Subject: Hand-cranked coil winder with turn counter

Hello,

We sell tools to small repair shops that rewind transformer, relay and motor coils. They need a bench winder that one person cranks with the right hand while the left guides the wire, with a lit counter that shows the turns wound. We would build 2,000 a year, to sell at a middle price. We are a machine shop with a small foundry. There is money for patterns and one small mould, but none for press tools.

Fine coils take thousands of turns: 5,000 should need no more than 12 minutes at an easy 80 turns of the hand a minute. Heavy wire pulls with up to 80 N on coils up to 80 mm across, and the hand should not have to push with more than 50 N. Larger coils, up to 200 mm across, are wound with a lighter pull and must clear the bench. The coil should turn the same way as the hand. Our customers' bobbins have round bores of 16 to 20 mm and are 30 to 60 mm long. The end of the spindle should run true within 0.1 mm.

The counter must show whole turns to at least 5,000, count back when the coil is unwound, clear at one button and keep its count through a power cut. Supply is 220 V ±10%, 50 Hz, from GB 1002 three-pin sockets. Touchable metal round the electrics must be earthed, under 0.1 ohm, and wire clippings must not reach live parts.

The winder will stand at the right-hand end of a bench, held by M6 bolts. Between jobs it goes on a shelf 400 mm wide and 300 mm deep, with 300 mm of headroom; loose tooling can be kept elsewhere. One person lifts it, so no more than 13 kg.

Some shops will later drive it from their own motor by a Z-section V-belt. Please let it take the belt; guards for that drive are their job.

Regards

## Design

**Design decisions**

**1. Two speeds, because one cannot serve both wires**

Heavy wire asks for 80 N x 40 mm = 3.2 Nm at the spindle. Fine wire asks for 5,000 / (12 x 80) = 5.2 spindle turns per hand turn. One ratio of 5.2 would need 16.6 Nm at the crank, or 166 N on a 100 mm crank. One easy ratio of 1.25 would take 50 minutes over the fine coil. So there are two ratios, 1.25 and 6.2.

The crank radius is 100 mm. Heavy wire then needs 3.2 x 1.25 = 4.0 Nm, or 40 N at the grip, and about 44 N if a tenth is lost in friction. At 70 mm it would be 57 N before losses. The strength case is the full 50 N: 5 Nm at the crank.

**2. Three shafts stacked upright, with an idler**

A direct pair of gears turns the coil against the hand. With a 24-tooth pinion it also needs a wheel of about 125 teeth. An idler restores the direction, and no gear is more than 72 mm across.

All teeth are module 1:

- Low speed: 30 teeth drive the idler's 70, which drive the spindle's 24.
- High speed: 68 teeth drive the idler's 32, and the 70 still drive the 24.

Both crank pairs add up to 100 teeth, so both run at 50 mm centres.

The handwheel is 240 mm across. With the crank axis 129 mm above the soles, its rim stays 9 mm above the shelf. The gear centres then put the spindle at 226 mm and the top at 261 mm. A 320 mm wheel with the same gap would itself reach 9 + 320 = 329 mm, over the headroom.

**3. Changing speed by sliding one gear pair**

Loose change gears would mean taking off the handwheel each time, since the gears sit behind it. Instead, the 30- and 68-tooth gears form one sliding piece on a key. It moves 18.5 mm. The low pair parts after 9 mm and the high pair meets after 10.5 mm, so both are never engaged together. Bevels of 1 mm on the rims help the teeth enter. A cone-point screw in one of two shaft dimples holds the chosen place.

In high speed the small gear enters a 36 mm pocket in the housing wall. This saves length between wall and wheel.

**4. Gear steels chosen by tooth pressure**

At 5 Nm the low pair carries 5 / 0.015 = 333 N, and the spindle pinion carries the same. Over 9 mm of face the pinion's contact pressure is about 680 MPa with one pair of teeth carrying everything. That is too much for plain C45, so these three gears are 42CrMo4, bought at 30 HRC, for which I take about 760 MPa. The high pair carries only 147 N, about 440 MPa, and stays C45.

**5. A spindle that carries the coil overhung**

The left hand needs free access, so the coil hangs outside the bearings. The worst pull is at the far end of a 60 mm bobbin, 148 mm from the middle of the nose bearing: 80 N x 148 mm = 11.8 Nm, or 36 MPa in the 15 mm C45 spindle. The arbor's 10 mm shank is stressed more: 80 N x 75 mm = 6.0 Nm, or 61 MPa where it leaves the sleeve. Its fatigue strength, with the notches and the nut's pull, must still be worked out before release. Two 6202-2RS ball bearings, sealed on both sides, stand 123 mm apart. A wave washer of 100 N presses the set against the nose cap and takes out end float.

One straight 35 mm bore holds both bearings, so the seats are machined in line. The magnet collar is 34 mm across so that it passes through this bore on the spindle.

**6. An arbor that comes off**

With the arbor fitted the machine is 455 mm long; without it, 330 mm. The arbor's sleeve goes 40 mm over the spindle nose, and two screws bear on a flat. Two loose cones, tapering from 24 to 14 mm, centre the bobbin under an M10 nut.

**7. A cast iron body**

A welded box would need its bosses, gear pad and sloping panel seat cut, fitted and welded 2,000 times. One iron casting has them all, with its main walls cast 5 to 7 mm thick, and the foundry is in house.

Weight alone does not hold it. The wire pulls with 80 N x 0.226 m = 18 Nm, against about 11 Nm from 11.7 kg acting 97 mm from the foot's edge. Four bench bolts, 174 x 124 mm apart, do the holding.

**8. Counting without contact, and mains kept low**

A magnet on the spindle passes about 7 mm behind the counter board. Two Hall switches there show each turn and its direction. Four digits sit behind a red window on a panel that slopes toward the user. The mains switch, fuse and 5 V isolating module are at the rear plate, away from the reset button. Panel, rear plate and bottom cover close the three large openings that the core leaves in the casting.

**9. A gear guard in two halves**

The hand that drives open gears can stop them, but not before they catch the other hand, a sleeve or hair. A guard in one piece would be trapped behind the handwheel. So two halves of 1.5 mm aluminium meet on the shaft line and draw off sideways, between gears and wheel. Two M4 screws hold each half and are reached between the spokes. For a speed change only the front half comes off.

The screw holes end blind in bosses inside the wall, so no clipping gets into the box while a half is off. The spindle ends behind the guard's face. The widest gap left, about 8 mm, lies beside the spindle boss; a test finger must show that it keeps clear of the teeth.

**Making**

- Housing: sand cast iron, milled, bored, tapped and painted. It needs 1° of draft and 2.5 mm of stock on the main seats.
- Handwheel: sand cast iron. Its heavy rim evens out the hand's effort, and a Z-section groove is turned in it.
- Spindle, crank shaft, idler stud: turned, with ground seats.
- Arbor, cones, caps, magnet collar, grip pin: turned.
- Gears: turned and hobbed. A hob would run into the larger neighbour, so each double gear is two pieces pressed together.
- Panel, rear plate, name plate, cover, window: laser cut, with no press tools. Paint is masked round the panel's four screw holes and kept out of the threads in the casting.
- Gear guard: laser cut and folded. Both halves are the same blank, folded opposite ways.
- Grip: moulded bakelite, the one mould.
- Bought: sealed bearings, oil-filled bronze bushes, keys, clips, spring pin, set collar, display, switches, button boot, cord and plug.

**Assembly**

1. Press in the crank bushes. Screw in the idler stud, and fit the earth screw and cable clips while the ports are open.
2. Put the magnet collar and bearings on the spindle, slide it in from the nose side, and fit wave washer and caps.
3. Pin on the spindle pinion; fit the idler and its clip.
4. Load the crank shaft with keys, sliding gear and outer clips. Slide it through the set collar, which is held through the open bottom, then fit the inner clip and tighten the collar.
5. Screw on both halves of the gear guard, then fit handwheel and grip.
6. Build up the rear plate, connect the earth and counter leads, and screw it on.
7. Glue the boot over the panel's reset hole before the board goes in. Plug in the panel with its board and screw it down. Close the bottom and bond on the name plate.

**Check against the brief**

- 5,000 fine turns: met, 10.1 minutes at 80 turns a minute.
- Hand force: to be tested; about 44 N by calculation if friction takes a tenth.
- Same direction as the hand: met in both speeds.
- 200 mm coil: met, 126 mm left above the bench.
- Bobbins: met for size, as the cones and the 115 mm shank take the whole range. The cones drive the bobbin by friction alone, and their grip at 3.2 Nm is to be tested.
- Run-out of 0.1 mm: to be tested.
- Counting to 5,000 and back, clearing and keeping the count: to be tested with the firmware. The four digits have room for 9,999.
- Supply range and earth under 0.1 ohm: to be tested; the panel and bottom cover are earthed only through their screws. Paint under the panel's screw heads could break that path, so it is masked there in circles 7 mm across, and the 5.6 mm heads bear on bare metal.
- Clippings: to be tested. Panel, rear plate and cover close the box. A very fine clipping could pass the 0.6 mm gap round the reset button, so a rubber boot covers it; its 14 mm flange laps the 8 mm hole by (14 - 8) / 2 = 3 mm all round. The bearing caps leave 0.5 mm round the shaft, so the bearings behind them are sealed.
- M6 bolts: met, 6.6 mm holes.
- Shelf: met, 330 x 240 x 261 mm without the arbor.
- Mass: met, 11.7 kg by estimate.
- Z-section belt: met, groove 10 mm wide and 11 mm deep.
- Middle price: not costed.

**Weak spots**

- The gear guard makes speed changes slower, and nothing stops the crank from being turned while its front half is off. The gears can then catch a hand, a sleeve or hair. This hazard stays open: the winder needs a way to change speed with the guard closed, or an interlock that blocks the crank, and neither is in the model yet. A motor drive needs a guard over the belt too.
- The grip passes 18.5 mm above sole level, so the wheel must hang beyond the bench's end.
- There is no ratchet; the hand holds a tight coil.
- Speed is changed only at standstill, with a screwdriver and a hex key.
- The fuse is reached by drawing out the rear plate.

design.py (build123d, millimetres) builds the pieces and their assembly, and ends with product, the parts list, where each made piece names the folder of its shop programs. Part 1 of 2:

FILE: design.py
"""Bench hand coil winder with two speeds and an LED turn counter. The front faces +x; the shafts lie along y."""
from math import acos, cos, degrees, radians, sin, tan

from build123d import *


# Gear train: 1.25 spindle turns to one of the crank in low gear, 6.2 in high gear
MODULE, PRESSURE_ANGLE, BACKLASH = 1, 20, 0.08
PINION_TEETH, IDLER_TEETH, IDLER_PINION_TEETH, LOW_TEETH, HIGH_TEETH = 24, 70, 32, 30, 68
GEAR_Y, GEAR_W, PINION_W, HIGH_W, GEAR_BORE, NECK_D = 78, 9, 11, 8, 22, 26
NEUTRAL, SIDE_GAP, LEAD_IN = 1.5, 1.5, 1  # one pair leaves its mesh before the other's bevelled teeth enter
SHIFT = GEAR_W + NEUTRAL + HIGH_W
NECK_L, IDLER_PINION_W = SIDE_GAP + SHIFT, SIDE_GAP + HIGH_W
PINION_HUB_D, PINION_L, PIN_D, PIN_AT = 21, 20, 4, 15.5
PINION_Y = GEAR_Y - (PINION_W - GEAR_W) / 2
HIGH_Y = GEAR_Y + GEAR_W + NECK_L
SPINDLE_Z = 226
IDLER_Z = SPINDLE_Z - MODULE * (PINION_TEETH + IDLER_TEETH) / 2
CRANK_Z = IDLER_Z - MODULE * (IDLER_TEETH + LOW_TEETH) / 2
RUN, SLIP, PRESS, PRESS_BAND, END_PLAY, CHAMFER = 0.04, 0.02, 0.03, 0.007, 0.4, 0.5
SET_SCREW_D, SHORT_SET_SCREW, LONG_SET_SCREW = 6, 6, 8
LOCK_AT, DIMPLE_R, POINT_D, POINT_ANGLE = 14, 4.3, 1.5, 120  # the gear screw's point seats in one dimple for each speed
DIMPLE_YS = (GEAR_Y + LOCK_AT, GEAR_Y + LOCK_AT - SHIFT)

# Housing
DRAFT, STOCK, WALL, SIDE_WALL = 1, 2.5, 7, 5
FOOT_X, FOOT_Y, FOOT_H, FOOT_R = 97, 74, 19, 10
SOLE_X, SOLE_Y, ARCH_H, ARCH_R = 72, 46, 5, 4
BOLT_X, BOLT_Y, BOLT_D = 87, 62, 6.6  # M6 bench bolts
BODY_X, BODY_Y, EAVES_Z, SHOULDER_Z = 76.5, 65, 183, 215
HOOD_R, HOOD_Y, HOOD_ROOM_Y = 76, 43, 34
BOSS_D, BOSS_Y, CORED_D = 60, 71, 28
PAD_D, PAD_Y, INNER_BOSS_D, INNER_BOSS_Y, BLIND_BOSS_Y, BLIND_END = 24, 66.5, 27, 40, -36, -55
POCKET_D, POCKET_BOSS_DS = 36, (30, 56)  # the low gear slides into this pocket
RECESS_X, RECESS_R = 74, 5.5
M3_DEPTH, M4_DEPTH = 7, 9

# Plates
SHEET, M3_HOLE, PILLAR_L = 1.5, 3.4, 12
PANEL_X, PANEL_SLOPE, PANEL, PANEL_PORT = 50, 48, (85, 91), (66, 76)
PANEL_SCREWS = GridLocations(75, 81, 2, 2).local_locations
WINDOW, WINDOW_V, WINDOW_LAP, WINDOW_T = (52, 18), 23, 3, 2
CONTROL_U, CONTROL_V, KEY_HOLE, LAMP_HOLE = 21, -22, 8, 6.5
NAME_PLATE, NAME_PLATE_T, NAME_PLATE_Z, NAME_RECESS = (80, 72), 0.8, 99, (84, 76)
REAR, REAR_Z, REAR_RECESS, REAR_PORT = (104, 88), 68, (106, 90), (84, 70)
REAR_SCREWS = GridLocations(94, 78, 2, 2).local_locations
SWITCH_AT, CORD_AT, SWITCH_HOLE, CORD_HOLE, CORD_D = (24, 17), (-24, 17), 6.2, 11, 5.7
CORD_FLATS, EARTH_AT, EARTH_HOLE, BOND_Z, LUG_STEP = 10, (0, 26), 4.3, 122, 4.5
COVER, COVER_PORT = (134, 140), (122, 112)
COVER_SCREWS = GridLocations(110, 128, 2, 2).local_locations

# Circuit boards
BOARD_T, BOARD_HOLE, BOARD_R, DISPLAY_H = 1.6, 3.4, 4, 9
COUNTER_BOARD, COUNTER_HOLES = (60, 72), [(-24, 2), (24, 2), (-8, -30), (8, -30)]
SUPPLY_BOARD, SUPPLY_V, SUPPLY_HOLES = (78, 40), -12, [(-34, -15), (34, -15), (-34, 15), (34, 15)]
LEAD_D, LEAD_H, LEAD_OFFSET, CLAMP_T = 3.6, 3, 8, 2
LEAD_SCREWS = [(18, -29), (18, 29)]  # tapped through the wall behind the name plate

# Spindle, in two 6202 ball bearings
BEARING_BORE, BEARING_D, BEARING_W, BEARING_Y = 15, 35, 11, 57
WAVE_D, WAVE_H = 34.5, 2  # a wave washer behind the tail bearing holds the nose bearing against its cap
TAIL_BEARING_Y = BEARING_Y - WAVE_H
NOSE_Y, TAIL_Y, TAIL_D, WAIST_D = -125, 100, 14, 19
FLAT_R, FLAT_L = 6, 26  # under the nose, for the arbor's screws
CAP_D, CAP_T, CAP_HOLE, CAP_RECESS, CAP_PCD = 57, 4, 16, 29, 46
CAP_SPIGOT = BOSS_Y - BEARING_Y - BEARING_W
CAP_SCREW_HOLE, CAP_SCREW_SINK = 4.5, 9
CAP_SCREWS = PolarLocations(CAP_PCD / 2, 3).local_locations
COLLAR_Y, COLLAR_D, COLLAR_W, COLLAR_BORE, COLLAR_SCREW_D = 16, 34, 14, 19.05, 4
MAGNET_D, MAGNET_T, MAGNET_HOLE, MAGNET_R = 8, 3, 8.1, 13.4

# Arbor: its sleeve goes over the spindle nose, and an M10 nut clamps the bobbin between two loose cones
SLEEVE_D, SLEEVE_L, ARBOR_D, ARBOR_L = 24, 50, 10, 165
SOCKET_L, ARBOR_ROOT_R, ARBOR_THREAD_L, ARBOR_SCREWS = 40, 0.8, 82, (12, 28)
FLAT_Y, COIL_Y = NOSE_Y + SOCKET_L / 2, NOSE_Y + SOCKET_L - (SLEEVE_L + ARBOR_L) / 2
CONE_D, CONE_TIP, CONE_L, CONE_RIM = 24, 14, 18, 4
CONE_BORE, CONE_MOUTH = 10.1, 12

# Crank shaft and idler stud, in sintered bushes; keys to DIN 6885, clips to DIN 6799, set collar to DIN 705
SHAFT_D, SHAFT_START, HUB_Y, SHAFT_END = 12, -53, 122, 147
HUB_FIT, IDLER_RUN = 0.01, 0.09  # the idler's two press fits close its bush by up to 0.05
BUSH_D, BUSH_L, FLANGED_BUSH_D, FLANGE_D, FLANGE_T = 16, 20, 18, 24, 3
KEY_W, KEY_L, KEY_FLOOR, KEYSEAT_W, KEY_YS = 4, 18, 3.5, 3.98, (87, 134)
KEYWAY_W, HUB_KEYWAY_W, KEYWAY_TOP = 4.05, KEY_W + HUB_FIT, 7.8
CLIP_GROOVE, CLIP_T, GROOVE_W = 10, 1.2, 1.25
CLIP_YS = (BLIND_END + BUSH_L + END_PLAY / 2, HIGH_Y + HIGH_W, HUB_Y - CLIP_T)  # stops for the shaft, the sliding gear and the wheel
OVERRUN = 0.6  # in high gear the dimple keeps the sliding gear so far off the bush's flange
POCKET_Y = GEAR_Y - SHIFT - OVERRUN - FLANGE_T
SET_COLLAR_D, SET_COLLAR_W = 22, 12
STUD_COLLAR_D, STUD_END = 18, 104
STUD_THREAD, STUD_START, STUD_SHOULDER, STUD_SEAT_DEPTH, STUD_RELIEF_D, STUD_RELIEF_W = 10, 41, 59, 9, 7.8, 3
STUD_FLATS, STUD_FLATS_Y = 16, 69
STUD_CLIP_Y = GEAR_Y + BUSH_L + END_PLAY / 2

# Handwheel and grip
WHEEL_D, RIM_BORE, RIM_W = 240, 200, 16
BELT_W, BELT_DEPTH, BELT_ANGLE = 10, 11, 38  # V-belt section Z, ISO 4183
HUB_D, HUB_NECK_D, HUB_BACK, HUB_SCREW_AT = 46, 32, -19, -13
WHEEL_Y = HUB_Y - HUB_BACK
SPOKES, SPOKE_W, SPOKE_T = 3, 23, 11
SPOKE_PATH = [(8, 50), (62, 16), (107, -2)]  # radius, degrees from the grip
CRANK_R, GRIP_BOSS_D = 100, 24
GRIP_L, GRIP_NECK_D, GRIP_END_D, GRIP_BORE, GRIP_RECESS_D, GRIP_RECESS = 56, 16, 21, 10.2, 14.6, 6
GRIP_PIN_D, GRIP_THREAD, GRIP_THREAD_L, HEAD_D, HEAD_H, SLOT_W, SLOT_DEPTH = 10, 8, 14, 14, 4.5, 2, 2
GRIP_PLAY, RELIEF_D, RELIEF_W = 0.4, 6.4, 2.5
GRIP_PIN_L = GRIP_L - GRIP_RECESS + 2 * GRIP_PLAY

# Gear guard: two folded halves that meet on the shaft line and draw off sideways behind the handwheel
GUARD_Z, GUARD_H, GUARD_X, GUARD_LOW, GUARD_SHOULDER, GUARD_TOP = (IDLER_Z + CRANK_Z) / 2, 54, 39, -63, 54, 88  # inside, but for the height
GUARD_GAP, GUARD_FOLD, GUARD_TAB, GUARD_HOLE, GUARD_SPAN = 1, 0.5, 12, 4.5, 95
GUARD_SCREWS = GridLocations(IDLER_Z - CRANK_Z, GUARD_SPAN, 2, 2).local_locations

PANEL_SEAT = Plane((PANEL_X, 0, SPINDLE_Z), (0, 1, 0), (sin(radians(PANEL_SLOPE)), 0, cos(radians(PANEL_SLOPE))))
REAR_SEAT = Plane((-RECESS_X, 0, REAR_Z), (0, -1, 0), (-1, 0, 0))
NAME_SEAT = Plane((RECESS_X, 0, NAME_PLATE_Z), (0, 1, 0), (1, 0, 0))
BOND_SEAT = Plane((-BODY_X, 0, BOND_Z), (0, -1, 0), (-1, 0, 0))
COVER_SEAT = Plane((0, 0, ARCH_H), (1, 0, 0), (0, 0, -1))
UP, DOWN = (Align.CENTER, Align.CENTER, Align.MIN), (Align.CENTER, Align.CENTER, Align.MAX)


def on_axis(y, z, way=1):
    """A place on a shaft: the piece's z runs along it, and its x points up."""
    return Plane((0, y, z), (0, 0, 1), (0, way, 0)).location


def radial(r, z):
    """A place on a hub, with z pointing outward."""
    return Pos(r, 0, z) * Rot(Y=90)


def turned(outline):
    """A body of revolution from (diameter, z) corners."""
    with BuildPart(mode=Mode.PRIVATE) as p:
        with BuildSketch(Plane.XZ):
            Polygon([(d / 2, z) for d, z in outline], align=None)
        revolve(axis=Axis.Z)
    return p.part


def ring(bore, outside, length):
    return turned([(bore, 0), (outside, 0), (outside, length), (bore, length)])


def stepped(start, *steps, edge=CHAMFER):
    """The corners of a shaft with chamfered ends, from its (diameter, end) steps."""
    corners, z = [], start + edge
    for d, end in steps:
        corners += [(d, z), (d, end)]
        z = end
    return [(steps[0][0] - 2 * edge, start), *corners[:-1], (d, z - edge), (d - 2 * edge, z)]


def bevelled(d, width, *steps, edge=CHAMFER):
    """The corners of a rim that is bevelled at both ends, and of the smaller steps that follow it."""
    rim = stepped(0, (d, width), edge=LEAD_IN)
    return rim + [(steps[0][0], width), *stepped(width, *steps, edge=edge)[2:]] if steps else rim


def on_point(d):
    """A corner on the cone of the gear screw's point, from its apex."""
    return d, d / 2 / tan(radians(POINT_ANGLE / 2))


def shaft(outline, bore=0):
    """The outline, solid or round a bore with chamfered mouths."""
    z0, z1, mouth = outline[0][1], outline[-1][1], bore + 2 * CHAMFER
    return turned(outline + ([(mouth, z1), (bore, z1 - CHAMFER), (bore, z0 + CHAMFER), (mouth, z0)] if bore else [(0, z1), (0, z0)]))


def drafted(profile, length, edge=0):
    """A profile in x and z, drawn from the housing's parting plane toward +y."""
    with BuildPart(mode=Mode.PRIVATE) as p:
        extrude(Plane.XZ * profile, length, dir=(0, 1, 0))
        draft(faces() - faces().filter_by(Axis.Y), Plane.ZX, DRAFT)
        if edge:
            fillet(edges().group_by(Axis.Y)[-1], edge)
    return p.part


def body_profile(inset, floor):
    with BuildSketch(mode=Mode.PRIVATE) as s:
        x = BODY_X - inset
        with BuildLine():
            walls = Polyline((-x, EAVES_Z - inset / 2), (-x, floor), (x, floor), (x, EAVES_Z - inset / 2))
            ThreePointArc(walls @ 1, (0, SHOULDER_Z - inset), walls @ 0)
        make_face()
        fillet(vertices(), 10)
    return s.sketch


def hood_profile(inset):
    with BuildSketch(mode=Mode.PRIVATE) as s:
        with Locations((0, EAVES_Z)):
            Circle(HOOD_R - inset)
        with Locations(Pos(PANEL_X, SPINDLE_Z) * Rot(Z=-PANEL_SLOPE) * Pos(0, -inset or STOCK)):
            Rectangle(2 * HOOD_R, HOOD_R, align=(Align.CENTER, Align.MIN), mode=Mode.SUBTRACT)
            if not inset:
                Rectangle(PANEL[1] + 2, 20, align=(Align.CENTER, Align.MAX))
    return s.sketch


def housing_blank():
    """The outside of the casting, with stock on soles, bosses, gear pad and panel seat."""
    with BuildPart(mode=Mode.PRIVATE) as p:
        with BuildSketch(mode=Mode.PRIVATE) as foot:
            with Locations((0, FOOT_H)):
                Rectangle(2 * FOOT_X, FOOT_H + STOCK + 1, align=(Align.CENTER, Align.MAX))
        add(drafted(foot.sketch, FOOT_Y))
        fillet(edges().filter_by(Axis.Z).group_by(Axis.Y)[-1], FOOT_R)
        fillet(faces().sort_by(Axis.Z)[-1].edges().sort_by(Axis.Y)[1:], 3)
        with BuildSketch(mode=Mode.PRIVATE) as boss:
            with Locations((0, SPINDLE_Z)):
                Circle(BOSS_D / 2)
        for profile, length, edge, blend in ((body_profile(0, ARCH_H), BODY_Y, 4, 3), (boss.sketch, BOSS_Y + STOCK, 0, 3), (hood_profile(0), HOOD_Y, 1.5, 1)):
            add(drafted(profile, length, edge))
            fillet(edges(Select.NEW).filter_by_position(Axis.Y, 1, FOOT_Y), blend)
        mirror(about=Plane.XZ)
        with BuildSketch(on_axis(BODY_Y - 1, (IDLER_Z + CRANK_Z) / 2)):
            SlotCenterToCenter(IDLER_Z - CRANK_Z, PAD_D)
        extrude(amount=PAD_Y + STOCK - BODY_Y + 1, taper=10)
        fillet(edges(Select.NEW), 2)
    return p.part


def housing_core(reach=10):
    """The room inside, with its openings carried outward by reach"""
    with BuildPart(mode=Mode.PRIVATE) as p:
        add(drafted(body_profile(WALL, FOOT_H - 4), BODY_Y - SIDE_WALL, 3))
        with Locations(on_axis(0, SPINDLE_Z)):
            Cone(BEARING_D / 2 + 7, BEARING_D / 2 + 9, BOSS_Y, align=UP, mode=Mode.SUBTRACT)
        add(drafted(hood_profile(WALL), HOOD_ROOM_Y, 3))
        with BuildSketch(on_axis(0, SPINDLE_Z)):
            Circle(CORED_D / 2 + 1)
        extrude(amount=BOSS_Y + reach, taper=DRAFT)
        mirror(about=Plane.XZ)
        with Locations(on_axis(INNER_BOSS_Y, IDLER_Z), on_axis(BLIND_BOSS_Y, CRANK_Z, -1)):
            Cone(INNER_BOSS_D / 2 - 1, INNER_BOSS_D / 2 + 1, BODY_Y + BLIND_BOSS_Y, align=UP, mode=Mode.SUBTRACT)
        fillet(edges(Select.NEW), 3)
        with Locations(on_axis(INNER_BOSS_Y, CRANK_Z)):
            Cone(POCKET_BOSS_DS[0] / 2, POCKET_BOSS_DS[1] / 2, BODY_Y - SIDE_WALL - INNER_BOSS_Y + 1, align=UP, mode=Mode.SUBTRACT)
        fillet(edges(Select.NEW), 3)
        for seat, (w, h), corner in ((PANEL_SEAT, PANEL_PORT, 8), (REAR_SEAT, REAR_PORT, 6), (COVER_SEAT.rotated((0, 0, 90)), COVER_PORT[::-1], 8)):
            ridge = h / 2 + w / 2 * tan(radians(DRAFT))
            with BuildSketch(seat.offset(reach)):
                Polygon((-w / 2, -h / 2), (0, -ridge), (w / 2, -h / 2), (w / 2, h / 2), (0, ridge), (-w / 2, h / 2), align=None)
                fillet([v for v in vertices() if abs(v.X) > 1], corner)
            extrude(amount=-reach - 2 * WALL)
    return p.part


def make_housing():
    with BuildPart() as p:
        add(housing_blank())
        add(housing_core(), mode=Mode.SUBTRACT)
        split(bisect_by=Plane.XY)
        # Arches between the four soles
        for plane, half in ((Plane.XZ, SOLE_X), (Plane.YZ, SOLE_Y)):
            with BuildSketch(plane):
                RectangleRounded(2 * half, 2 * ARCH_H, ARCH_R)
            extrude(amount=FOOT_X + 1, both=True, mode=Mode.SUBTRACT)
        # Bosses inside the wall, which keep the guard's screw holes blind
        with Locations(on_axis(BODY_Y - 1, GUARD_Z)), Locations(*GUARD_SCREWS):
            Cone(5, 6, 11, align=DOWN)
        # Faced seats
        ends = [on_axis(way * BOSS_Y, SPINDLE_Z, way) for way in (1, -1)]
        with BuildSketch(*ends, PANEL_SEAT):
            Rectangle(PANEL[0] + 10, PANEL[1] + 10)
        with BuildSketch(on_axis(PAD_Y, (IDLER_Z + CRANK_Z) / 2)):
            SlotCenterToCenter(IDLER_Z - CRANK_Z, PAD_D + 2)
        for seat, size in ((NAME_SEAT, NAME_RECESS), (REAR_SEAT, REAR_RECESS)):
            with BuildSketch(seat):
                RectangleRounded(*size, RECESS_R)
        extrude(amount=2 * STOCK, mode=Mode.SUBTRACT)
        # Bores
        for z, d, depth in ((SPINDLE_Z, BEARING_D, 2 * BOSS_Y), (CRANK_Z, POCKET_D, PAD_Y - POCKET_Y), (IDLER_Z, STUD_THREAD, PAD_Y)):
            with Locations(on_axis(PAD_Y, z)):
                Hole(d / 2, depth)
        for y, z, d, depth in ((POCKET_Y, CRANK_Z, FLANGED_BUSH_D, BUSH_L), (BLIND_BOSS_Y, CRANK_Z, BUSH_D, BLIND_BOSS_Y - BLIND_END),
                               (PAD_Y, IDLER_Z, SHAFT_D, STUD_SEAT_DEPTH)):
            with Locations(on_axis(y, z)):
                CounterSinkHole(d / 2, d / 2 + CHAMFER, depth, 90)
        with GridLocations(2 * BOLT_X, 2 * BOLT_Y, 2, 2):
            Hole(BOLT_D / 2, FOOT_H + 1)
        # Tapped holes
        for seats, pattern, d, depth in ((ends, CAP_SCREWS, 4, M4_DEPTH), ([PANEL_SEAT], PANEL_SCREWS, 3, M3_DEPTH),
                                         ([REAR_SEAT], REAR_SCREWS, 3, M3_DEPTH), ([COVER_SEAT], COVER_SCREWS, 3, M3_DEPTH),
                                         ([NAME_SEAT], LEAD_SCREWS, 3, M3_DEPTH), ([BOND_SEAT], [(0, 0)], 4, M4_DEPTH),
                                         ([on_axis(BODY_Y, GUARD_Z)], GUARD_SCREWS, 4, M4_DEPTH)):
            with Locations(*seats), Locations(*pattern):
                Hole(d / 2, depth)
    return p.part


SPINDLE = stepped(NOSE_Y, (BEARING_BORE - SLIP, -BEARING_Y - BEARING_W), (BEARING_BORE + 0.01, -BEARING_Y), (WAIST_D, TAIL_BEARING_Y),
                  (BEARING_BORE + 0.01, TAIL_BEARING_Y + BEARING_W), (BEARING_BORE - RUN, PINION_Y), (TAIL_D - SLIP, TAIL_Y))
CRANK_SHAFT = stepped(SHAFT_START, (SHAFT_D - RUN, HUB_Y), (SHAFT_D - HUB_FIT, SHAFT_END))
IDLER_STUD = stepped(STUD_START, (STUD_THREAD, STUD_SHOULDER), (SHAFT_D - SLIP, PAD_Y), (STUD_COLLAR_D, GEAR_Y - END_PLAY / 2), (SHAFT_D - IDLER_RUN, STUD_END))
GRIP_PIN = stepped(-GRIP_THREAD_L, (GRIP_THREAD, 0), (GRIP_PIN_D, GRIP_PIN_L), (HEAD_D, GRIP_PIN_L + HEAD_H))
CAP = stepped(-CAP_SPIGOT, (BEARING_D - RUN, 0), (CAP_D, CAP_T))
COLLAR = stepped(-COLLAR_W / 2, (COLLAR_D, COLLAR_W / 2))
ARBOR = bevelled(SLEEVE_D, SLEEVE_L, (ARBOR_D, ARBOR_L), edge=LEAD_IN)
CONE = [(CONE_D - 2 * CHAMFER, 0), (CONE_D, CHAMFER), (CONE_D, CONE_RIM), (CONE_TIP, CONE_L)]


def make_spindle():
    with BuildPart() as p:
        add(shaft(SPINDLE))
        with Locations(Rot(Z=180) * radial(FLAT_R, FLAT_Y)):
            Box(FLAT_L, BEARING_BORE, FLAT_R, align=UP, mode=Mode.SUBTRACT)
        with Locations(radial(0, PINION_Y + PIN_AT) * Rot(X=90)):
            Hole(PIN_D / 2)
    return p.part


def make_bearing_cap():
    with BuildPart() as p:
        add(shaft(CAP))
        Hole(CAP_HOLE / 2)
        Cylinder(CAP_RECESS / 2, CAP_SPIGOT, align=DOWN, mode=Mode.SUBTRACT)
        with Locations((0, 0, CAP_T)), Locations(*CAP_SCREWS):
            CounterSinkHole(CAP_SCREW_HOLE / 2, CAP_SCREW_SINK / 2, counter_sink_angle=90)
    return p.part


def make_magnet_collar():
    with BuildPart() as p:
        add(shaft(COLLAR, COLLAR_BORE))
        with Locations(radial(MAGNET_R, 0)):
            Cylinder(MAGNET_HOLE / 2, COLLAR_D, align=UP, mode=Mode.SUBTRACT)
        with Locations(radial(0, 0)):
            Cylinder(COLLAR_SCREW_D / 2, COLLAR_D, align=DOWN, mode=Mode.SUBTRACT)
    return p.part


def make_crank_shaft():
    with BuildPart() as p:
        add(shaft(CRANK_SHAFT))
        with BuildSketch(*[Plane.XY.offset(y) for y in CLIP_YS]):
            Circle(SHAFT_D)
            Circle(CLIP_GROOVE / 2, mode=Mode.SUBTRACT)
        extrude(amount=GROOVE_W, mode=Mode.SUBTRACT)
        with BuildSketch(*[radial(KEY_FLOOR, y) for y in KEY_YS]):
            SlotCenterToCenter(KEY_L - KEY_W, KEYSEAT_W)
        extrude(amount=KEY_W, mode=Mode.SUBTRACT)
        with Locations(*[Rot(Z=90) * radial(DIMPLE_R, y) for y in DIMPLE_YS]):
            Cone(0, SET_SCREW_D / 2, on_point(SET_SCREW_D)[1], align=UP, mode=Mode.SUBTRACT)
    return p.part


def make_idler_stud():
    with BuildPart() as p:
        add(shaft(IDLER_STUD))
        with Locations((0, 0, STUD_SHOULDER - STUD_RELIEF_W)):
            add(ring(STUD_RELIEF_D, SHAFT_D, STUD_RELIEF_W), mode=Mode.SUBTRACT)
        with BuildSketch(Plane.XY.offset(STUD_FLATS_Y)):
            Circle(STUD_COLLAR_D)
            Rectangle(STUD_FLATS, STUD_COLLAR_D + 2, mode=Mode.SUBTRACT)
        extrude(amount=GEAR_Y - STUD_FLATS_Y, mode=Mode.SUBTRACT)
        with Locations((0, 0, STUD_CLIP_Y)):
            add(ring(CLIP_GROOVE, SHAFT_D, GROOVE_W), mode=Mode.SUBTRACT)
    return p.part


def tip_d(teeth):
    return MODULE * (teeth + 2)


def gear(outline, bore, teeth, start, width):
    """A turned blank with involute teeth; one tooth points along x."""
    pitch_r = MODULE * teeth / 2
    base_r, root_r = pitch_r * cos(radians(PRESSURE_ANGLE)), pitch_r - 1.25 * MODULE

    def involute(r):
        angle = acos(min(base_r / r, 1))
        return degrees(tan(angle) - angle)

    def flank(r, side):
        return Vector(r, 0).rotate(Axis.Z, side * (90 / teeth + degrees(BACKLASH / 2 / pitch_r) + involute(r) - involute(pitch_r)))

    with BuildSketch(mode=Mode.PRIVATE) as gap:
        with BuildLine():
            left, right = (ThreePointArc([flank(pitch_r + h * MODULE, side) for h in (-0.95, 0, 1.15)]) for side in (1, -1))
            Line(left @ 1, right @ 1)
            ThreePointArc(left @ 0, (root_r, 0), right @ 0)
        make_face()
    with BuildPart(mode=Mode.PRIVATE) as p:
        add(shaft(outline, bore))
        with BuildSketch(Plane.XY.offset(start)):
            with PolarLocations(0, teeth, 180 / teeth):
                add(gap.sketch)
        extrude(amount=width, mode=Mode.SUBTRACT)
    return p.part


def keyway(width):
    with BuildPart(mode=Mode.PRIVATE) as p:
        Box(KEYWAY_TOP, width, 80, align=(Align.MIN, Align.CENTER, Align.CENTER))
    return p.part


PINION = stepped(0, (tip_d(PINION_TEETH), PINION_W), (PINION_HUB_D, PINION_L))
IDLER_GEAR = bevelled(tip_d(IDLER_TEETH), GEAR_W)
IDLER_PINION = bevelled(tip_d(IDLER_PINION_TEETH), IDLER_PINION_W, (GEAR_BORE + PRESS, IDLER_PINION_W + GEAR_W))
LOW_GEAR = bevelled(tip_d(LOW_TEETH), GEAR_W, (NECK_D, GEAR_W + NECK_L), (GEAR_BORE + PRESS, GEAR_W + NECK_L + HIGH_W))
HIGH_GEAR = bevelled(tip_d(HIGH_TEETH), HIGH_W)


def make_spindle_pinion():
    with BuildPart() as p:
        add(gear(PINION, TAIL_D, PINION_TEETH, 0, PINION_W))
        with Locations(radial(0, PIN_AT) * Rot(X=90)):
            Hole(PIN_D / 2)
    return p.part


def make_idler_gear():
    return gear(IDLER_GEAR, GEAR_BORE, IDLER_TEETH, 0, GEAR_W)


def make_idler_pinion():
    return gear(IDLER_PINION, BUSH_D, IDLER_PINION_TEETH, 0, IDLER_PINION_W)


def make_low_gear():
    with BuildPart() as p:
        add(gear(LOW_GEAR, SHAFT_D, LOW_TEETH, 0, GEAR_W))
        add(keyway(KEYWAY_W), mode=Mode.SUBTRACT)
        with Locations(Rot(Z=90) * radial(0, LOCK_AT)):
            Cylinder(SET_SCREW_D / 2, NECK_D, align=UP, mode=Mode.SUBTRACT)
    return p.part


def make_high_gear():
    return gear(HIGH_GEAR, GEAR_BORE, HIGH_TEETH, 0, HIGH_W)


def wheel_blank():
    """The casting, parted through the spokes, with stock on rim, hub and grip boss."""
    side, outside, inside, hub = RIM_W / 2 + STOCK, WHEEL_D / 2 + STOCK, RIM_BORE / 2, HUB_D / 2
    with BuildPart(mode=Mode.PRIVATE) as spoke:
        with BuildLine():
            path = ThreePointArc([Vector(-r, 0).rotate(Axis.Z, angle) for r, angle in SPOKE_PATH])
        with BuildSketch(Plane(path @ 0, (0, 0, 1), path % 0)):
            Ellipse(SPOKE_T / 2, SPOKE_W / 2)
        sweep()
    with BuildPart(mode=Mode.PRIVATE) as p:
        with BuildSketch(Plane.XZ.rotated((0, 0, -20))):
            for corners, crown in (([(inside + 2, -side), (outside, -side), (outside + 0.5, 0), (outside, side), (inside + 2, side)], inside),
                                   ([(hub - 1.5, side), (0, side), (0, HUB_BACK - STOCK), (HUB_NECK_D / 2 + STOCK, HUB_BACK - STOCK), (hub - 1.5, -side)], hub)):
                with BuildLine():
                    faced = Polyline(corners)
                    ThreePointArc(faced @ 1, (crown, 0), faced @ 0)
                make_face()
        revolve(axis=Axis.Z)
        with PolarLocations(0, SPOKES):
            add(spoke.part)
        fillet([e for e in edges(Select.NEW) if e.center().length < HUB_D], 3)
        with Locations((-CRANK_R, 0)):
            add(shaft([(GRIP_BOSS_D - 2, -side), (GRIP_BOSS_D, 0), (GRIP_BOSS_D - 2, side)]))
    return p.part


BELT_FLOOR = BELT_W - 2 * BELT_DEPTH * tan(radians(BELT_ANGLE / 2))
WHEEL = [(HUB_NECK_D - 2 * CHAMFER, HUB_BACK), (HUB_NECK_D, HUB_BACK + CHAMFER), (HUB_NECK_D, -RIM_W / 2),
         (WHEEL_D - 2 * CHAMFER, -RIM_W / 2), (WHEEL_D, CHAMFER - RIM_W / 2),
         (WHEEL_D, -BELT_W / 2), (WHEEL_D - 2 * BELT_DEPTH, -BELT_FLOOR / 2), (WHEEL_D - 2 * BELT_DEPTH, BELT_FLOOR / 2), (WHEEL_D, BELT_W / 2),
         (WHEEL_D, RIM_W / 2 - CHAMFER), (WHEEL_D - 2 * CHAMFER, RIM_W / 2)]


def make_handwheel():
    with BuildPart() as p:
        add(wheel_blank())
        add(shaft(WHEEL, SHAFT_D), mode=Mode.INTERSECT)
        add(keyway(HUB_KEYWAY_W), mode=Mode.SUBTRACT)
        with Locations((-CRANK_R, 0)):
            Hole(GRIP_THREAD / 2)
        with Locations(radial(0, HUB_SCREW_AT)):
            Cylinder(SET_SCREW_D / 2, HUB_D / 2, align=UP, mode=Mode.SUBTRACT)
    return p.part


GRIP_HOLLOW = [(GRIP_BORE, 0), (GRIP_BORE, GRIP_L - GRIP_RECESS), (GRIP_RECESS_D, GRIP_L - GRIP_RECESS), (GRIP_RECESS_D + 0.2, GRIP_L)]


def make_grip(hollow=GRIP_HOLLOW):
    with BuildPart() as p:
        Cone(GRIP_NECK_D / 2, GRIP_END_D / 2, GRIP_L, align=UP)
        fillet(edges().sort_by(Axis.Z)[-1], 2)
        add(shaft(hollow), mode=Mode.SUBTRACT)
    return p.part


def make_grip_pin():
    with BuildPart() as p:
        add(shaft(GRIP_PIN))
        with Locations((0, 0, -RELIEF_W)):
            add(ring(RELIEF_D, GRIP_PIN_D, RELIEF_W), mode=Mode.SUBTRACT)
        with Locations((0, 0, GRIP_PIN_L + HEAD_H)):
            Box(HEAD_D, SLOT_W, SLOT_DEPTH, align=DOWN, mode=Mode.SUBTRACT)
    return p.part


def make_arbor():
    with BuildPart() as p:
        add(shaft(ARBOR))
        fillet(edges().filter_by(GeomType.CIRCLE).sort_by_distance((0, 0, SLEEVE_L))[0], ARBOR_ROOT_R)
        with Locations(Rot(Y=180)):
            CounterSinkHole(BEARING_BORE / 2, BEARING_BORE / 2 + CHAMFER, SOCKET_L, 90)
        with Locations(*[radial(0, z) for z in ARBOR_SCREWS]):
            Cylinder(SET_SCREW_D / 2, SLEEVE_D, align=UP, mode=Mode.SUBTRACT)
    return p.part


def make_arbor_cone():
    with BuildPart() as p:
        add(shaft(CONE))
        with Locations(Rot(Y=180)):
            CounterSinkHole(CONE_BORE / 2, CONE_MOUTH / 2, counter_sink_angle=90)
    return p.part


def plate(size, corner, thickness, *holes):
    """A flat piece; each set of holes is (diameter, places)."""
    with BuildPart(mode=Mode.PRIVATE) as p:
        with BuildSketch():
            RectangleRounded(*size, corner)
            for d, places in holes:
                with Locations(*places):
                    Circle(d / 2, mode=Mode.SUBTRACT)
        extrude(amount=thickness)
    return p.part


def make_panel():
    with BuildPart() as p:
        add(plate(PANEL, 1.5, SHEET, (M3_HOLE, PANEL_SCREWS), (KEY_HOLE, [(CONTROL_U, CONTROL_V)]), (LAMP_HOLE, [(-CONTROL_U, CONTROL_V)])))
        with Locations((0, WINDOW_V)):
            add(plate(WINDOW, 1, SHEET), mode=Mode.SUBTRACT)
    return p.part


def make_window():
    return plate([side + 2 * WINDOW_LAP for side in WINDOW], 3, WINDOW_T)


def make_name_plate():
    return plate(NAME_PLATE, 2, NAME_PLATE_T)


def flatted(body):
    """Two flats keep the cord grip from turning."""
    with BuildPart(mode=Mode.PRIVATE) as p:
        add(body)
        Box(CORD_FLATS, 2 * CORD_HOLE, 2 * CORD_HOLE, mode=Mode.INTERSECT)
    return p.part


def make_rear_plate():
    with BuildPart() as p:
        add(plate(REAR, 5, SHEET, (M3_HOLE, REAR_SCREWS), (SWITCH_HOLE, [SWITCH_AT]), (EARTH_HOLE, [EARTH_AT])))
        with Locations(CORD_AT):
            add(flatted(ring(0, CORD_HOLE, SHEET)), mode=Mode.SUBTRACT)
    return p.part


def make_bottom_cover():
    return plate(COVER, 5, SHEET, (M3_HOLE, COVER_SCREWS))


def guard_half(way):
    """The front (1) or rear (-1) half of the gear guard; x points up, and z outward from the housing."""
    with BuildPart() as p:
        for skin, mode in ((SHEET, Mode.ADD), (0, Mode.SUBTRACT)):
            corner = skin * tan(radians(22.5))
            low, shoulder, top = GUARD_LOW - skin, GUARD_SHOULDER + corner, GUARD_TOP + skin
            side, crown = GUARD_X + skin, GUARD_X + GUARD_SHOULDER - GUARD_TOP + corner
            with BuildPart(mode=Mode.PRIVATE) as block:
                with BuildSketch():
                    Polygon((low, -side), (shoulder, -side), (top, -crown), (top, crown), (shoulder, side), (low, side), align=None)
                extrude(amount=GUARD_H - SHEET + skin)
                fillet(edges().group_by(Axis.Z)[-1], GUARD_FOLD + skin)
            add(block.part, mode=mode)
        with Locations(*GUARD_SCREWS):
            Box(GUARD_TAB, GUARD_SPAN - 2 * GUARD_X, SHEET, align=UP)
            Hole(GUARD_HOLE / 2)
        with Locations((CRANK_Z - GUARD_Z, 0)):
            Hole(SHAFT_D / 2 + 1)
        # Room for the spindle boss and its cap
        with Locations((SPINDLE_Z - GUARD_Z, 0)):
            Cylinder(BOSS_D / 2 + 2, BOSS_Y + CAP_T + 1 - BODY_Y, align=UP, mode=Mode.SUBTRACT)
        with Locations((0, way * (GUARD_GAP / 2 - 100))):
            Box(200, 200, 200, mode=Mode.SUBTRACT)
    return p.part


def make_front_guard():
    return guard_half(1)


def make_rear_guard():
    return guard_half(-1)


def make_counter_board():
    return plate(COUNTER_BOARD, BOARD_R, BOARD_T, (BOARD_HOLE, COUNTER_HOLES))


def make_supply_board():
    return plate(SUPPLY_BOARD, BOARD_R, BOARD_T, (BOARD_HOLE, SUPPLY_HOLES))


def hexagon(flats, length, bore=0):
    with BuildPart(mode=Mode.PRIVATE) as p:
        with BuildSketch():
            RegularPolygon(flats / 2, 6, major_radius=False)
        extrude(amount=length)
        if bore:
            Hole(bore / 2)
    return p.part


def socket_screw(outline, key):
    with BuildPart() as p:
        add(shaft(outline))
        with Locations((0, 0, outline[-1][1])):
            add(hexagon(key, -0.7 * key), mode=Mode.SUBTRACT)
    return p.part


def set_screw(d, length):
    return socket_screw([(d - 1, -length), (d, 0.5 - length), (d, 0)], d / 2)


def pan_screw(d, length, head_d, head_h):
    with BuildPart() as p:
        add(shaft([(d, -length), (d, 0), (head_d, 0), (head_d, head_h)]))
        fillet(edges().sort_by(Axis.Z)[-1], head_h / 2)
        with Locations((0, 0, head_h)), PolarLocations(0, 2, angular_range=180):
            Box(d, d / 4, d / 2, align=DOWN, mode=Mode.SUBTRACT)
    return p.part


def bearing_ring(seat, land):
    middle = BEARING_W / 2
    return turned([(seat, 0), (land, 0), (land, middle - 2), (land - 2, middle), (land, middle + 2), (land, BEARING_W), (seat, BEARING_W)])


def make_clip():
    with BuildPart() as p:
        add(ring(CLIP_GROOVE, 20, CLIP_T))
        with BuildSketch():
            Polygon((0, -4), (10, -5), (10, 5), (0, 4), align=None)
        extrude(amount=CLIP_T, mode=Mode.SUBTRACT)
    return p.part


def make_key():
    with BuildPart() as p:
        with BuildSketch():
            SlotOverall(KEY_L, KEY_W)
        extrude(amount=KEY_W)
    return p.part


def make_display():
    with BuildPart() as p:
        Box(50.3, 19, 8, align=DOWN)
        with GridLocations(2.54, 15.24, 6, 2):
            Box(0.5, 0.5, DISPLAY_H, align=DOWN)
        with BuildSketch():
            with GridLocations(12.7, 0, 4, 1):
                with GridLocations(0, 6.4, 1, 3):
                    Rectangle(4.8, 1.4)
                with GridLocations(6.6, 6.4, 2, 2):
                    Rectangle(1.4, 5.4)
        extrude(amount=-0.3, mode=Mode.SUBTRACT)
    return p.part


def make_reset_switch():
    with BuildPart() as p:
        Box(12, 12, 4, align=UP)
        with Locations((0, 0, 4)):
            Hole(6.9 / 2, 3)
    return p.part


def make_lamp():
    with BuildPart() as p:
        add(shaft([(5.8, -4.5), (5.8, -3.5), (5, -3.5), (5, 4)]))
        fillet(edges().sort_by(Axis.Z)[-1], 2.4)
        with GridLocations(2.54, 0, 2, 1):
            Box(0.5, 0.5, PILLAR_L, align=DOWN)
    return p.part


def make_power_switch():
    with BuildPart() as p:
        Box(8, 13, 10, align=DOWN)
        Cylinder(6 / 2, 9, align=UP)
        with Locations((0, 0, -10)), GridLocations(0, 4.7, 1, 2):
            Box(2, 0.8, 4, align=DOWN)
        with Locations((0, 0, 7)):
            Sphere(2.05, mode=Mode.SUBTRACT)
            Cylinder(1.8, 2, align=UP, mode=Mode.SUBTRACT)
    return p.part


def make_switch_lever():
    with BuildPart() as p:
        Cone(1, 1.5, 18, align=UP)
        fillet(edges().sort_by(Axis.Z)[-1], 1)
        Sphere(2)
    return p.part


def make_cord_grip():
    with BuildPart() as p:
        add(flatted(turned([(CORD_D, -6), (9, -6), (12.4, 0), (CORD_HOLE, 0), (CORD_HOLE, SHEET), (CORD_D, SHEET)])))
        add(turned([(CORD_D, SHEET), (14, SHEET), (13, 5), (CORD_D, 5)]))
    return p.part


def make_gear_screw():
    tip = on_point(POINT_D)
    return socket_screw([tip, on_point(SET_SCREW_D), (SET_SCREW_D, tip[1] + SHORT_SET_SCREW)], SET_SCREW_D / 2)


def make_flanged_bush():
    return shaft(stepped(0, (FLANGE_D, FLANGE_T), (FLANGED_BUSH_D + PRESS, BUSH_L)), SHAFT_D)


def make_set_collar():
    with BuildPart() as p:
        add(ring(SHAFT_D, SET_COLLAR_D, SET_COLLAR_W))
        with Locations(radial(0, SET_COLLAR_W / 2)):
            Cylinder(SET_SCREW_D / 2, SET_COLLAR_D, align=UP, mode=Mode.SUBTRACT)
    return p.part


def make_cable_clip():
    with BuildPart() as p:
        with BuildSketch(Plane.YZ):
            with Locations((LEAD_OFFSET, 0)):
                Rectangle(LEAD_OFFSET + 4, CLAMP_T, align=(Align.MAX, Align.MIN))
            with Locations((LEAD_OFFSET, LEAD_H)):
                Circle(LEAD_H)
                Circle(LEAD_D / 2, mode=Mode.SUBTRACT)
        extrude(amount=4, both=True)
        Hole(M3_HOLE / 2)
    return p.part


def make_plug():
    """Angled three-pin plug to GB 1002; the pins point along z and the cord leaves toward -x."""
    with BuildPart() as p:
        with BuildSketch():
            Polygon((-17, -21), (19, -8), (19, 8), (-17, 21), align=None)
            fillet(vertices(), 8)
        extrude(amount=-18)
        fillet(edges().group_by(Axis.Z)[0], 3)
        with Locations(Pos(-16, 0, -10) * Rot(Y=-90)):
            Cone(6, 4.5, 22, align=UP)
        with Locations((10.3, 0)):
            Box(6.3, 1.5, 21, align=UP)
        with Locations(*[Rot(Z=angle) * Pos(7.9, 0) * Rot(Z=90) for angle in (120, 240)]):
            Box(6.3, 1.5, 18, align=UP)
    return p.part

if __name__ == "__main__":
    panel, rear, cover = PANEL_SEAT.location, REAR_SEAT.location, COVER_SEAT.location
    spindle, collar, crank, wheel = on_axis(0, SPINDLE_Z), on_axis(COLLAR_Y, SPINDLE_Z), on_axis(0, CRANK_Z), on_axis(WHEEL_Y, CRANK_Z)
    caps = [on_axis(way * BOSS_Y, SPINDLE_Z, way) for way in (-1, 1)]
    bearings = [on_axis(-BEARING_Y, SPINDLE_Z, -1), on_axis(TAIL_BEARING_Y, SPINDLE_Z)]
    grip = wheel * Pos(-CRANK_R, 0, RIM_W / 2)
    lock = crank * Rot(Z=90) * radial(DIMPLE_R, DIMPLE_YS[0])
    flange = on_axis(POCKET_Y + FLANGE_T, CRANK_Z, -1)
    set_collar = flange * Pos(Z=BUSH_L + END_PLAY / 2) * Rot(Z=180)
    counter = panel * Pos(0, 0, -PILLAR_L - BOARD_T)
    supply = rear * Pos(0, SUPPLY_V, -PILLAR_L) * Rot(Y=180)
    reset = counter * Pos(CONTROL_U, CONTROL_V, BOARD_T)
    lamp = panel * Pos(-CONTROL_U, CONTROL_V)
    switch, earth, cord = rear * Pos(SWITCH_AT), rear * Pos(EARTH_AT), rear * Pos(CORD_AT)
    earth_seat, bond_seat = earth * Rot(Y=180), BOND_SEAT.location * Rot(Y=180) * Pos(Z=WALL + 4 * tan(radians(DRAFT)))
    lugs = [seat * Pos(Z=n * LUG_STEP) for seat, nuts in ((earth_seat, 3), (bond_seat, 2)) for n in range(nuts)]
    plug = Pos(-193, 44, 17.6) * Rot(Z=47) * Rot(X=90)
    lead_clips = [Plane((BODY_X - WALL - (y + LEAD_OFFSET) * tan(radians(DRAFT)), y, NAME_PLATE_Z + z), (0, 0, 1), (-1, 0, 0)).location for y, z in LEAD_SCREWS]
    arbor = Pos(ARBOR_L / 2, FOOT_Y + CONE_D, CONE_D / 2) * Rot(Y=-90)
    guard = on_axis(BODY_Y, GUARD_Z)

    bush, clip, key, cable_clip = shaft(stepped(0, (BUSH_D + PRESS, BUSH_L)), SHAFT_D), make_clip(), make_key(), make_cable_clip()
    cap, cone = make_bearing_cap(), make_arbor_cone()
    pillar = turned([(3, 0), (5, 0), (5, PILLAR_L - 0.8), (6.5, PILLAR_L - 0.8), (6.5, PILLAR_L), (0, PILLAR_L), (0, 7), (3, 7)])
    inner_ring, outer_ring = bearing_ring(BEARING_BORE, 21.4), bearing_ring(BEARING_D, 21.5)
    m3_screw, cap_screw = pan_screw(3, 6, 5.6, 2.4), socket_screw([(4, -10), (4, -2.5), (9, 0)], 2.5)
    earth_screw, earth_nut, earth_washer = pan_screw(4, 16, 8, 3.1), hexagon(7, 3.2, 4), ring(4.3, 8, 0.5)
    guard_screw = pan_screw(4, 8, 8, 3.1)

    assembly = Compound(children=[
        make_housing(),  # Housing-1
        spindle * make_spindle(),  # Spindle-1
        *[place * inner_ring for place in bearings],  # Bearing inner ring
        *[place * outer_ring for place in bearings],  # Bearing outer ring
        bearings[1] * Pos(Z=BEARING_W) * ring(CAP_RECESS, WAVE_D, WAVE_H),  # Wave washer-1
        *[place * cap for place in caps],  # Bearing cap
        *[place * hole * Pos(Z=CAP_T) * cap_screw for place in caps for hole in CAP_SCREWS],  # Cap screw
        collar * make_magnet_collar(),  # Magnet collar-1
        collar * radial(MAGNET_R, 0) * ring(0, MAGNET_D, MAGNET_T),  # Magnet-1
        collar * Rot(Z=180) * radial(WAIST_D / 2 + SHORT_SET_SCREW, 0) * set_screw(COLLAR_SCREW_D, SHORT_SET_SCREW),  # Magnet collar screw-1
        on_axis(PINION_Y, SPINDLE_Z) * make_spindle_pinion(),  # Spindle pinion-1
        spindle * radial(0, PINION_Y + PIN_AT) * Rot(X=90) * Pos(Z=-10) * ring(2.4, PIN_D + PRESS, 20),  # Cross pin-1
        on_axis(0, IDLER_Z) * make_idler_stud(),  # Idler stud-1
        on_axis(GEAR_Y, IDLER_Z) * Rot(Z=180 / IDLER_TEETH) * make_idler_gear(),  # Idler gear-1
        on_axis(GEAR_Y + GEAR_W + IDLER_PINION_W, IDLER_Z, -1) * Rot(Z=180 / IDLER_PINION_TEETH) * make_idler_pinion(),  # Idler pinion-1
        *[place * bush for place in (on_axis(BLIND_END, CRANK_Z), on_axis(GEAR_Y, IDLER_Z))],  # Bush
        flange * make_flanged_bush(),  # Flanged bush-1
        crank * make_crank_shaft(),  # Crank shaft-1
        *[on_axis(y, CRANK_Z) * clip for y in CLIP_YS],  # Clip
        on_axis(STUD_CLIP_Y, IDLER_Z) * Rot(Z=90) * clip,  # Clip-4
        set_collar * make_set_collar(),  # Set collar-1
        set_collar * radial((SHAFT_D - RUN) / 2 + LONG_SET_SCREW, SET_COLLAR_W / 2) * set_screw(SET_SCREW_D, LONG_SET_SCREW),  # Set collar screw-1
        *[crank * radial(KEY_FLOOR, y) * key for y in KEY_YS],  # Key
        on_axis(GEAR_Y, CRANK_Z) * make_low_gear(),  # Low gear-1
        on_axis(HIGH_Y, CRANK_Z) * make_high_gear(),  # High gear-1
        lock * make_gear_screw(),  # Gear screw-1
        guard * make_front_guard(),  # Front guard-1
        guard * make_rear_guard(),  # Rear guard-1
        *[guard * hole * Pos(Z=SHEET) * guard_screw for hole in GUARD_SCREWS],  # Guard screw
        wheel * make_handwheel(),  # Handwheel-1
        wheel * radial(KEY_FLOOR + KEY_W + LONG_SET_SCREW, HUB_SCREW_AT) * set_screw(SET_SCREW_D, LONG_SET_SCREW),  # Hub screw-1
        grip * make_grip_pin(),  # Grip pin-1
        grip * Pos(Z=GRIP_PLAY) * make_grip(),  # Grip-1
        panel * make_panel(),  # Panel-1
        panel * Pos(0, WINDOW_V, -WINDOW_T) * make_window(),  # Window-1
        *[counter * Pos(*at, BOARD_T) * pillar for at in COUNTER_HOLES],  # Pillar
        *[supply * Pos(at) * Rot(Y=180) * pillar for at in SUPPLY_HOLES],  # Pillar
        counter * make_counter_board(),  # Counter board-1
        counter * Pos(0, WINDOW_V, BOARD_T + DISPLAY_H) * make_display(),  # LED display-1
        reset * make_reset_switch(),  # Reset switch-1
        reset * shaft(stepped(1.4, (6.8, 16))),  # Reset button-1
        panel * Pos(CONTROL_U, CONTROL_V, SHEET) * turned([(8, 0), (14, 0), (14, 0.8), (9.6, 0.8), (9.6, 3.4), (0, 3.4), (0, 2.6), (8, 2.6)]),  # Reset boot-1
        lamp * make_lamp(),  # Lamp-1
        lamp * turned([(5.1, -3), (6, -3), (7.1, 0), (LAMP_HOLE, 0), (LAMP_HOLE, SHEET), (8, SHEET), (7.5, SHEET + 1), (5.1, SHEET + 1)]),  # Lamp bezel-1
        rear * make_rear_plate(),  # Rear plate-1
        supply * make_supply_board(),  # Supply board-1
        switch * make_power_switch(),  # Power switch-1
        switch * Pos(Z=7) * Rot(X=12) * make_switch_lever(),  # Switch lever-1
        switch * Pos(Z=SHEET) * hexagon(10, 3, 6),  # Switch nut-1
        cord * make_cord_grip(),  # Cord grip-1
        *[place * earth_screw for place in (earth * Pos(Z=SHEET), BOND_SEAT.location)],  # Earth screw
        *[place * earth_washer for place in lugs],  # Earth washer
        *[place * Pos(Z=0.5) * earth_nut for place in lugs],  # Earth nut
        plug * make_plug(),  # Plug-1
        *[place * cable_clip for place in lead_clips],  # Cable clip
        *[place * Pos(Z=CLAMP_T) * m3_screw for place in lead_clips],  # Cable clip screw
        cover * make_bottom_cover(),  # Bottom cover-1
        NAME_SEAT.location * make_name_plate(),  # Name plate-1
        *[seat * hole * Pos(Z=SHEET) * m3_screw for seat, holes in ((panel, PANEL_SCREWS), (rear, REAR_SCREWS), (cover, COVER_SCREWS)) for hole in holes],  # Plate screw
        *[counter * Pos(at) * Rot(Y=180) * m3_screw for at in COUNTER_HOLES],  # Board screw
        *[supply * Pos(*at, BOARD_T) * m3_screw for at in SUPPLY_HOLES],  # Board screw
        arbor * make_arbor(),  # Arbor-1
        *[arbor * radial(FLAT_R + SHORT_SET_SCREW, z) * set_screw(SET_SCREW_D, SHORT_SET_SCREW) for z in ARBOR_SCREWS],  # Arbor screw
        arbor * Pos(Z=SLEEVE_L) * cone,  # Arbor cone-1
        arbor * Pos(Z=SLEEVE_L + 2 * CONE_L) * Rot(Y=180) * cone,  # Arbor cone-2
        arbor * Pos(Z=SLEEVE_L + 2 * CONE_L) * hexagon(16, 8.4, ARBOR_D),  # Arbor nut-1
    ])

    def copies(name, last, first=1):
        return [f"{name}-{n}" for n in range(first, last + 1)]

    def made(name, material, finish, *threads):
        return {name: {"folder": name.lower().replace(" ", "_"), "material": material, "finish": finish, "threads": list(threads)}}

    def thread(male, d, pitch, start, end, x=0):
        return {"male": male, "d": d, "pitch": pitch, "from": [x, 0, start], "to": [x, 0, end]}

    def put(names, way, travel):
        return {"put": [names] if isinstance(names, str) else names, "from": way, "travel": travel}

    def gear_seat(z):
        return {"at": [GEAR_BORE / 2, 0, z], "size": [-PRESS_BAND, PRESS_BAND]}

    def nut_on(n, path):
        return [{"put": [f"Earth {name}-{n}"], "path": path} for name in ("washer", "nut")]

    def at(place, *point):
        return (place * Pos(*point)).position

    X, Y, Z, OUT = Vector(1, 0, 0), Vector(0, 1, 0), Vector(0, 0, 1), PANEL_SEAT.z_dir
    C45, FREE_CUTTING, ALUMINIUM, PAINT = "steel C45", "free-cutting steel 11SMnPb30", "aluminium 5052-H32", "#24242b paint"
    ALLOY = "alloy steel 42CrMo4"  # as sold, quenched and tempered to 30 HRC
    UNLOCKED = 540
    TOGGLE, TACTILE = "miniature toggle switch 250 V 3 A", "tactile switch 12 x 12 x 16, 50 mA"
    HANK = [[-238, -3, 10], [-245, -28, 3], [-242, -60, 3], [-246, -95, 3], [-266, -124, 3], [-299, -120, 3], [-306, -88, 3], [-280, -67, 5], [-245, -58, 9],
            [-208, -38, 3], [-186, -2, 3], [-164, 27, 3], [-130, 24, 3], [-124, -9, 3], [-152, -28, 3], [-205, -47, 9], [-250, -68, 10], [-292, -82, 10],
            [-324, -68, 5], [-324, -34, 3], [-290, -26, 4], [-245, -44, 15], [-203, -34, 12], [-176, -4, 9], [-150, 20, 9], [-118, 12, 9], [-117, -22, 9],
            [-152, -38, 4], [-198, -60, 3], [-220, -100, 3], [-246, -130, 8], [-279, -124, 10], [-282, -91, 15], [-245, -72, 17], [-208, -50, 18],
            [-195, -11, 21], [-192, 18, 29], [-181, 39, 39], [-160, 47, 52], [-130, 39, 72], [-102, 24, 85]]

    product = {
        "name": "Hand crank coil winder with LED turn counter",
        "yearly": 2000,
        "pieces": {
            **made("Housing", "cast iron", PAINT, {"male": False, "d": STUD_THREAD, "pitch": 1.5, "from": [0, PAD_Y - STUD_SEAT_DEPTH, IDLER_Z], "to": [0, INNER_BOSS_Y, IDLER_Z]}),
            **made("Handwheel", "cast iron", "#1b1a1c paint", thread(False, GRIP_THREAD, 1.25, RIM_W / 2, -RIM_W / 2, -CRANK_R)),
            **made("Spindle", C45, "steel"),
            **made("Crank shaft", C45, "steel"),
            **made("Idler stud", ALLOY, "blackened steel", thread(True, STUD_THREAD, 1.5, STUD_SHOULDER - STUD_RELIEF_W, STUD_START)),
            **made("Spindle pinion", ALLOY, "blackened steel"),
            **made("Idler gear", ALLOY, "blackened steel"),
            **made("Idler pinion", C45, "blackened steel"),
            **made("Low gear", ALLOY, "blackened steel"),
            **made("High gear", C45, "blackened steel"),
            **made("Bearing cap", FREE_CUTTING, "blackened steel"),
            **made("Magnet collar", "aluminium 6061-T6", "aluminium"),
            **made("Grip", "bakelite", "black plastic"),
            **made("Grip pin", ALLOY, "zinc steel", thread(True, GRIP_THREAD, 1.25, 0, -GRIP_THREAD_L)),
            **made("Arbor", C45, "steel", thread(True, ARBOR_D, 1.5, ARBOR_L, ARBOR_L - ARBOR_THREAD_L)),
            **made("Arbor cone", FREE_CUTTING, "blackened steel"),
            **made("Panel", ALUMINIUM, PAINT),  # masked round its screw holes, for the earth path
            **made("Rear plate", ALUMINIUM, PAINT),
            **made("Name plate", ALUMINIUM, "white paint"),
            **made("Bottom cover", "galvanised steel DX51D", "zinc steel"),
            **made("Front guard", ALUMINIUM, PAINT),
            **made("Rear guard", ALUMINIUM, PAINT),
            **made("Window", "acrylic", "#b01820 clear plastic"),
            **made("Counter board", "FR4", "black plastic"),
            **made("Supply board", "FR4", "green plastic"),
            "Bearing inner ring": {"bought": "BEARING 6202"},  # as 6202-2RS, sealed on both sides
            "Bearing outer ring": {"bought": "BEARING 6202"},
            "Bush": {"bought": "oil-filled sintered bronze bush ISO 2795 12 x 16 x 20", "material": "sintered bronze", "finish": "bronze"},
            "Flanged bush": {"bought": "oil-filled sintered bronze flanged bush ISO 2795 12 x 18 x 20", "material": "sintered bronze", "finish": "bronze"},
            "Wave washer": {"bought": "wave spring washer for a 35 mm bore, 3.5 high free, 100 N at 2", "material": "spring steel", "finish": "blackened steel", "grams": 1},
            "Key": {"bought": "parallel key DIN 6885 A 4 x 4 x 18", "material": C45, "finish": "steel"},
            "Clip": {"bought": "DIN6799 10"},
            "Cross pin": {"bought": "spring pin ISO 8752 4 x 20", "material": "spring steel", "finish": "blackened steel"},  # 4.4 free, with a slot
            "Magnet": {"bought": "MAGNET 8x3"},
            "Cap screw": {"bought": "ISO10642 M4x10", "finish": "blackened steel"},
            "Gear screw": {"bought": "cone point set screw ISO 4027 M6 x 6", "material": ALLOY, "finish": "blackened steel", "threads": [
                thread(True, SET_SCREW_D, 1, on_point(POINT_D)[1] + SHORT_SET_SCREW, on_point(SET_SCREW_D)[1])]},
            "Magnet collar screw": {"bought": "ISO4026 M4x6", "finish": "blackened steel"},
            "Set collar": {"bought": "set collar DIN 705 A 12", "material": FREE_CUTTING, "finish": "steel", "threads": [
                {"male": False, "d": 6, "pitch": 1, "from": [SET_COLLAR_D / 2, 0, SET_COLLAR_W / 2], "to": [SHAFT_D / 2 - 1, 0, SET_COLLAR_W / 2]}]},
            "Set collar screw": {"bought": "ISO4026 M6x8", "finish": "blackened steel"},
            "Hub screw": {"bought": "ISO4026 M6x8", "finish": "blackened steel"},
            "Plate screw": {"bought": "ISO7045 M3x6", "finish": "chrome"},
            "Board screw": {"bought": "ISO7045 M3x6"},
            "Cable clip screw": {"bought": "ISO7045 M3x6"},
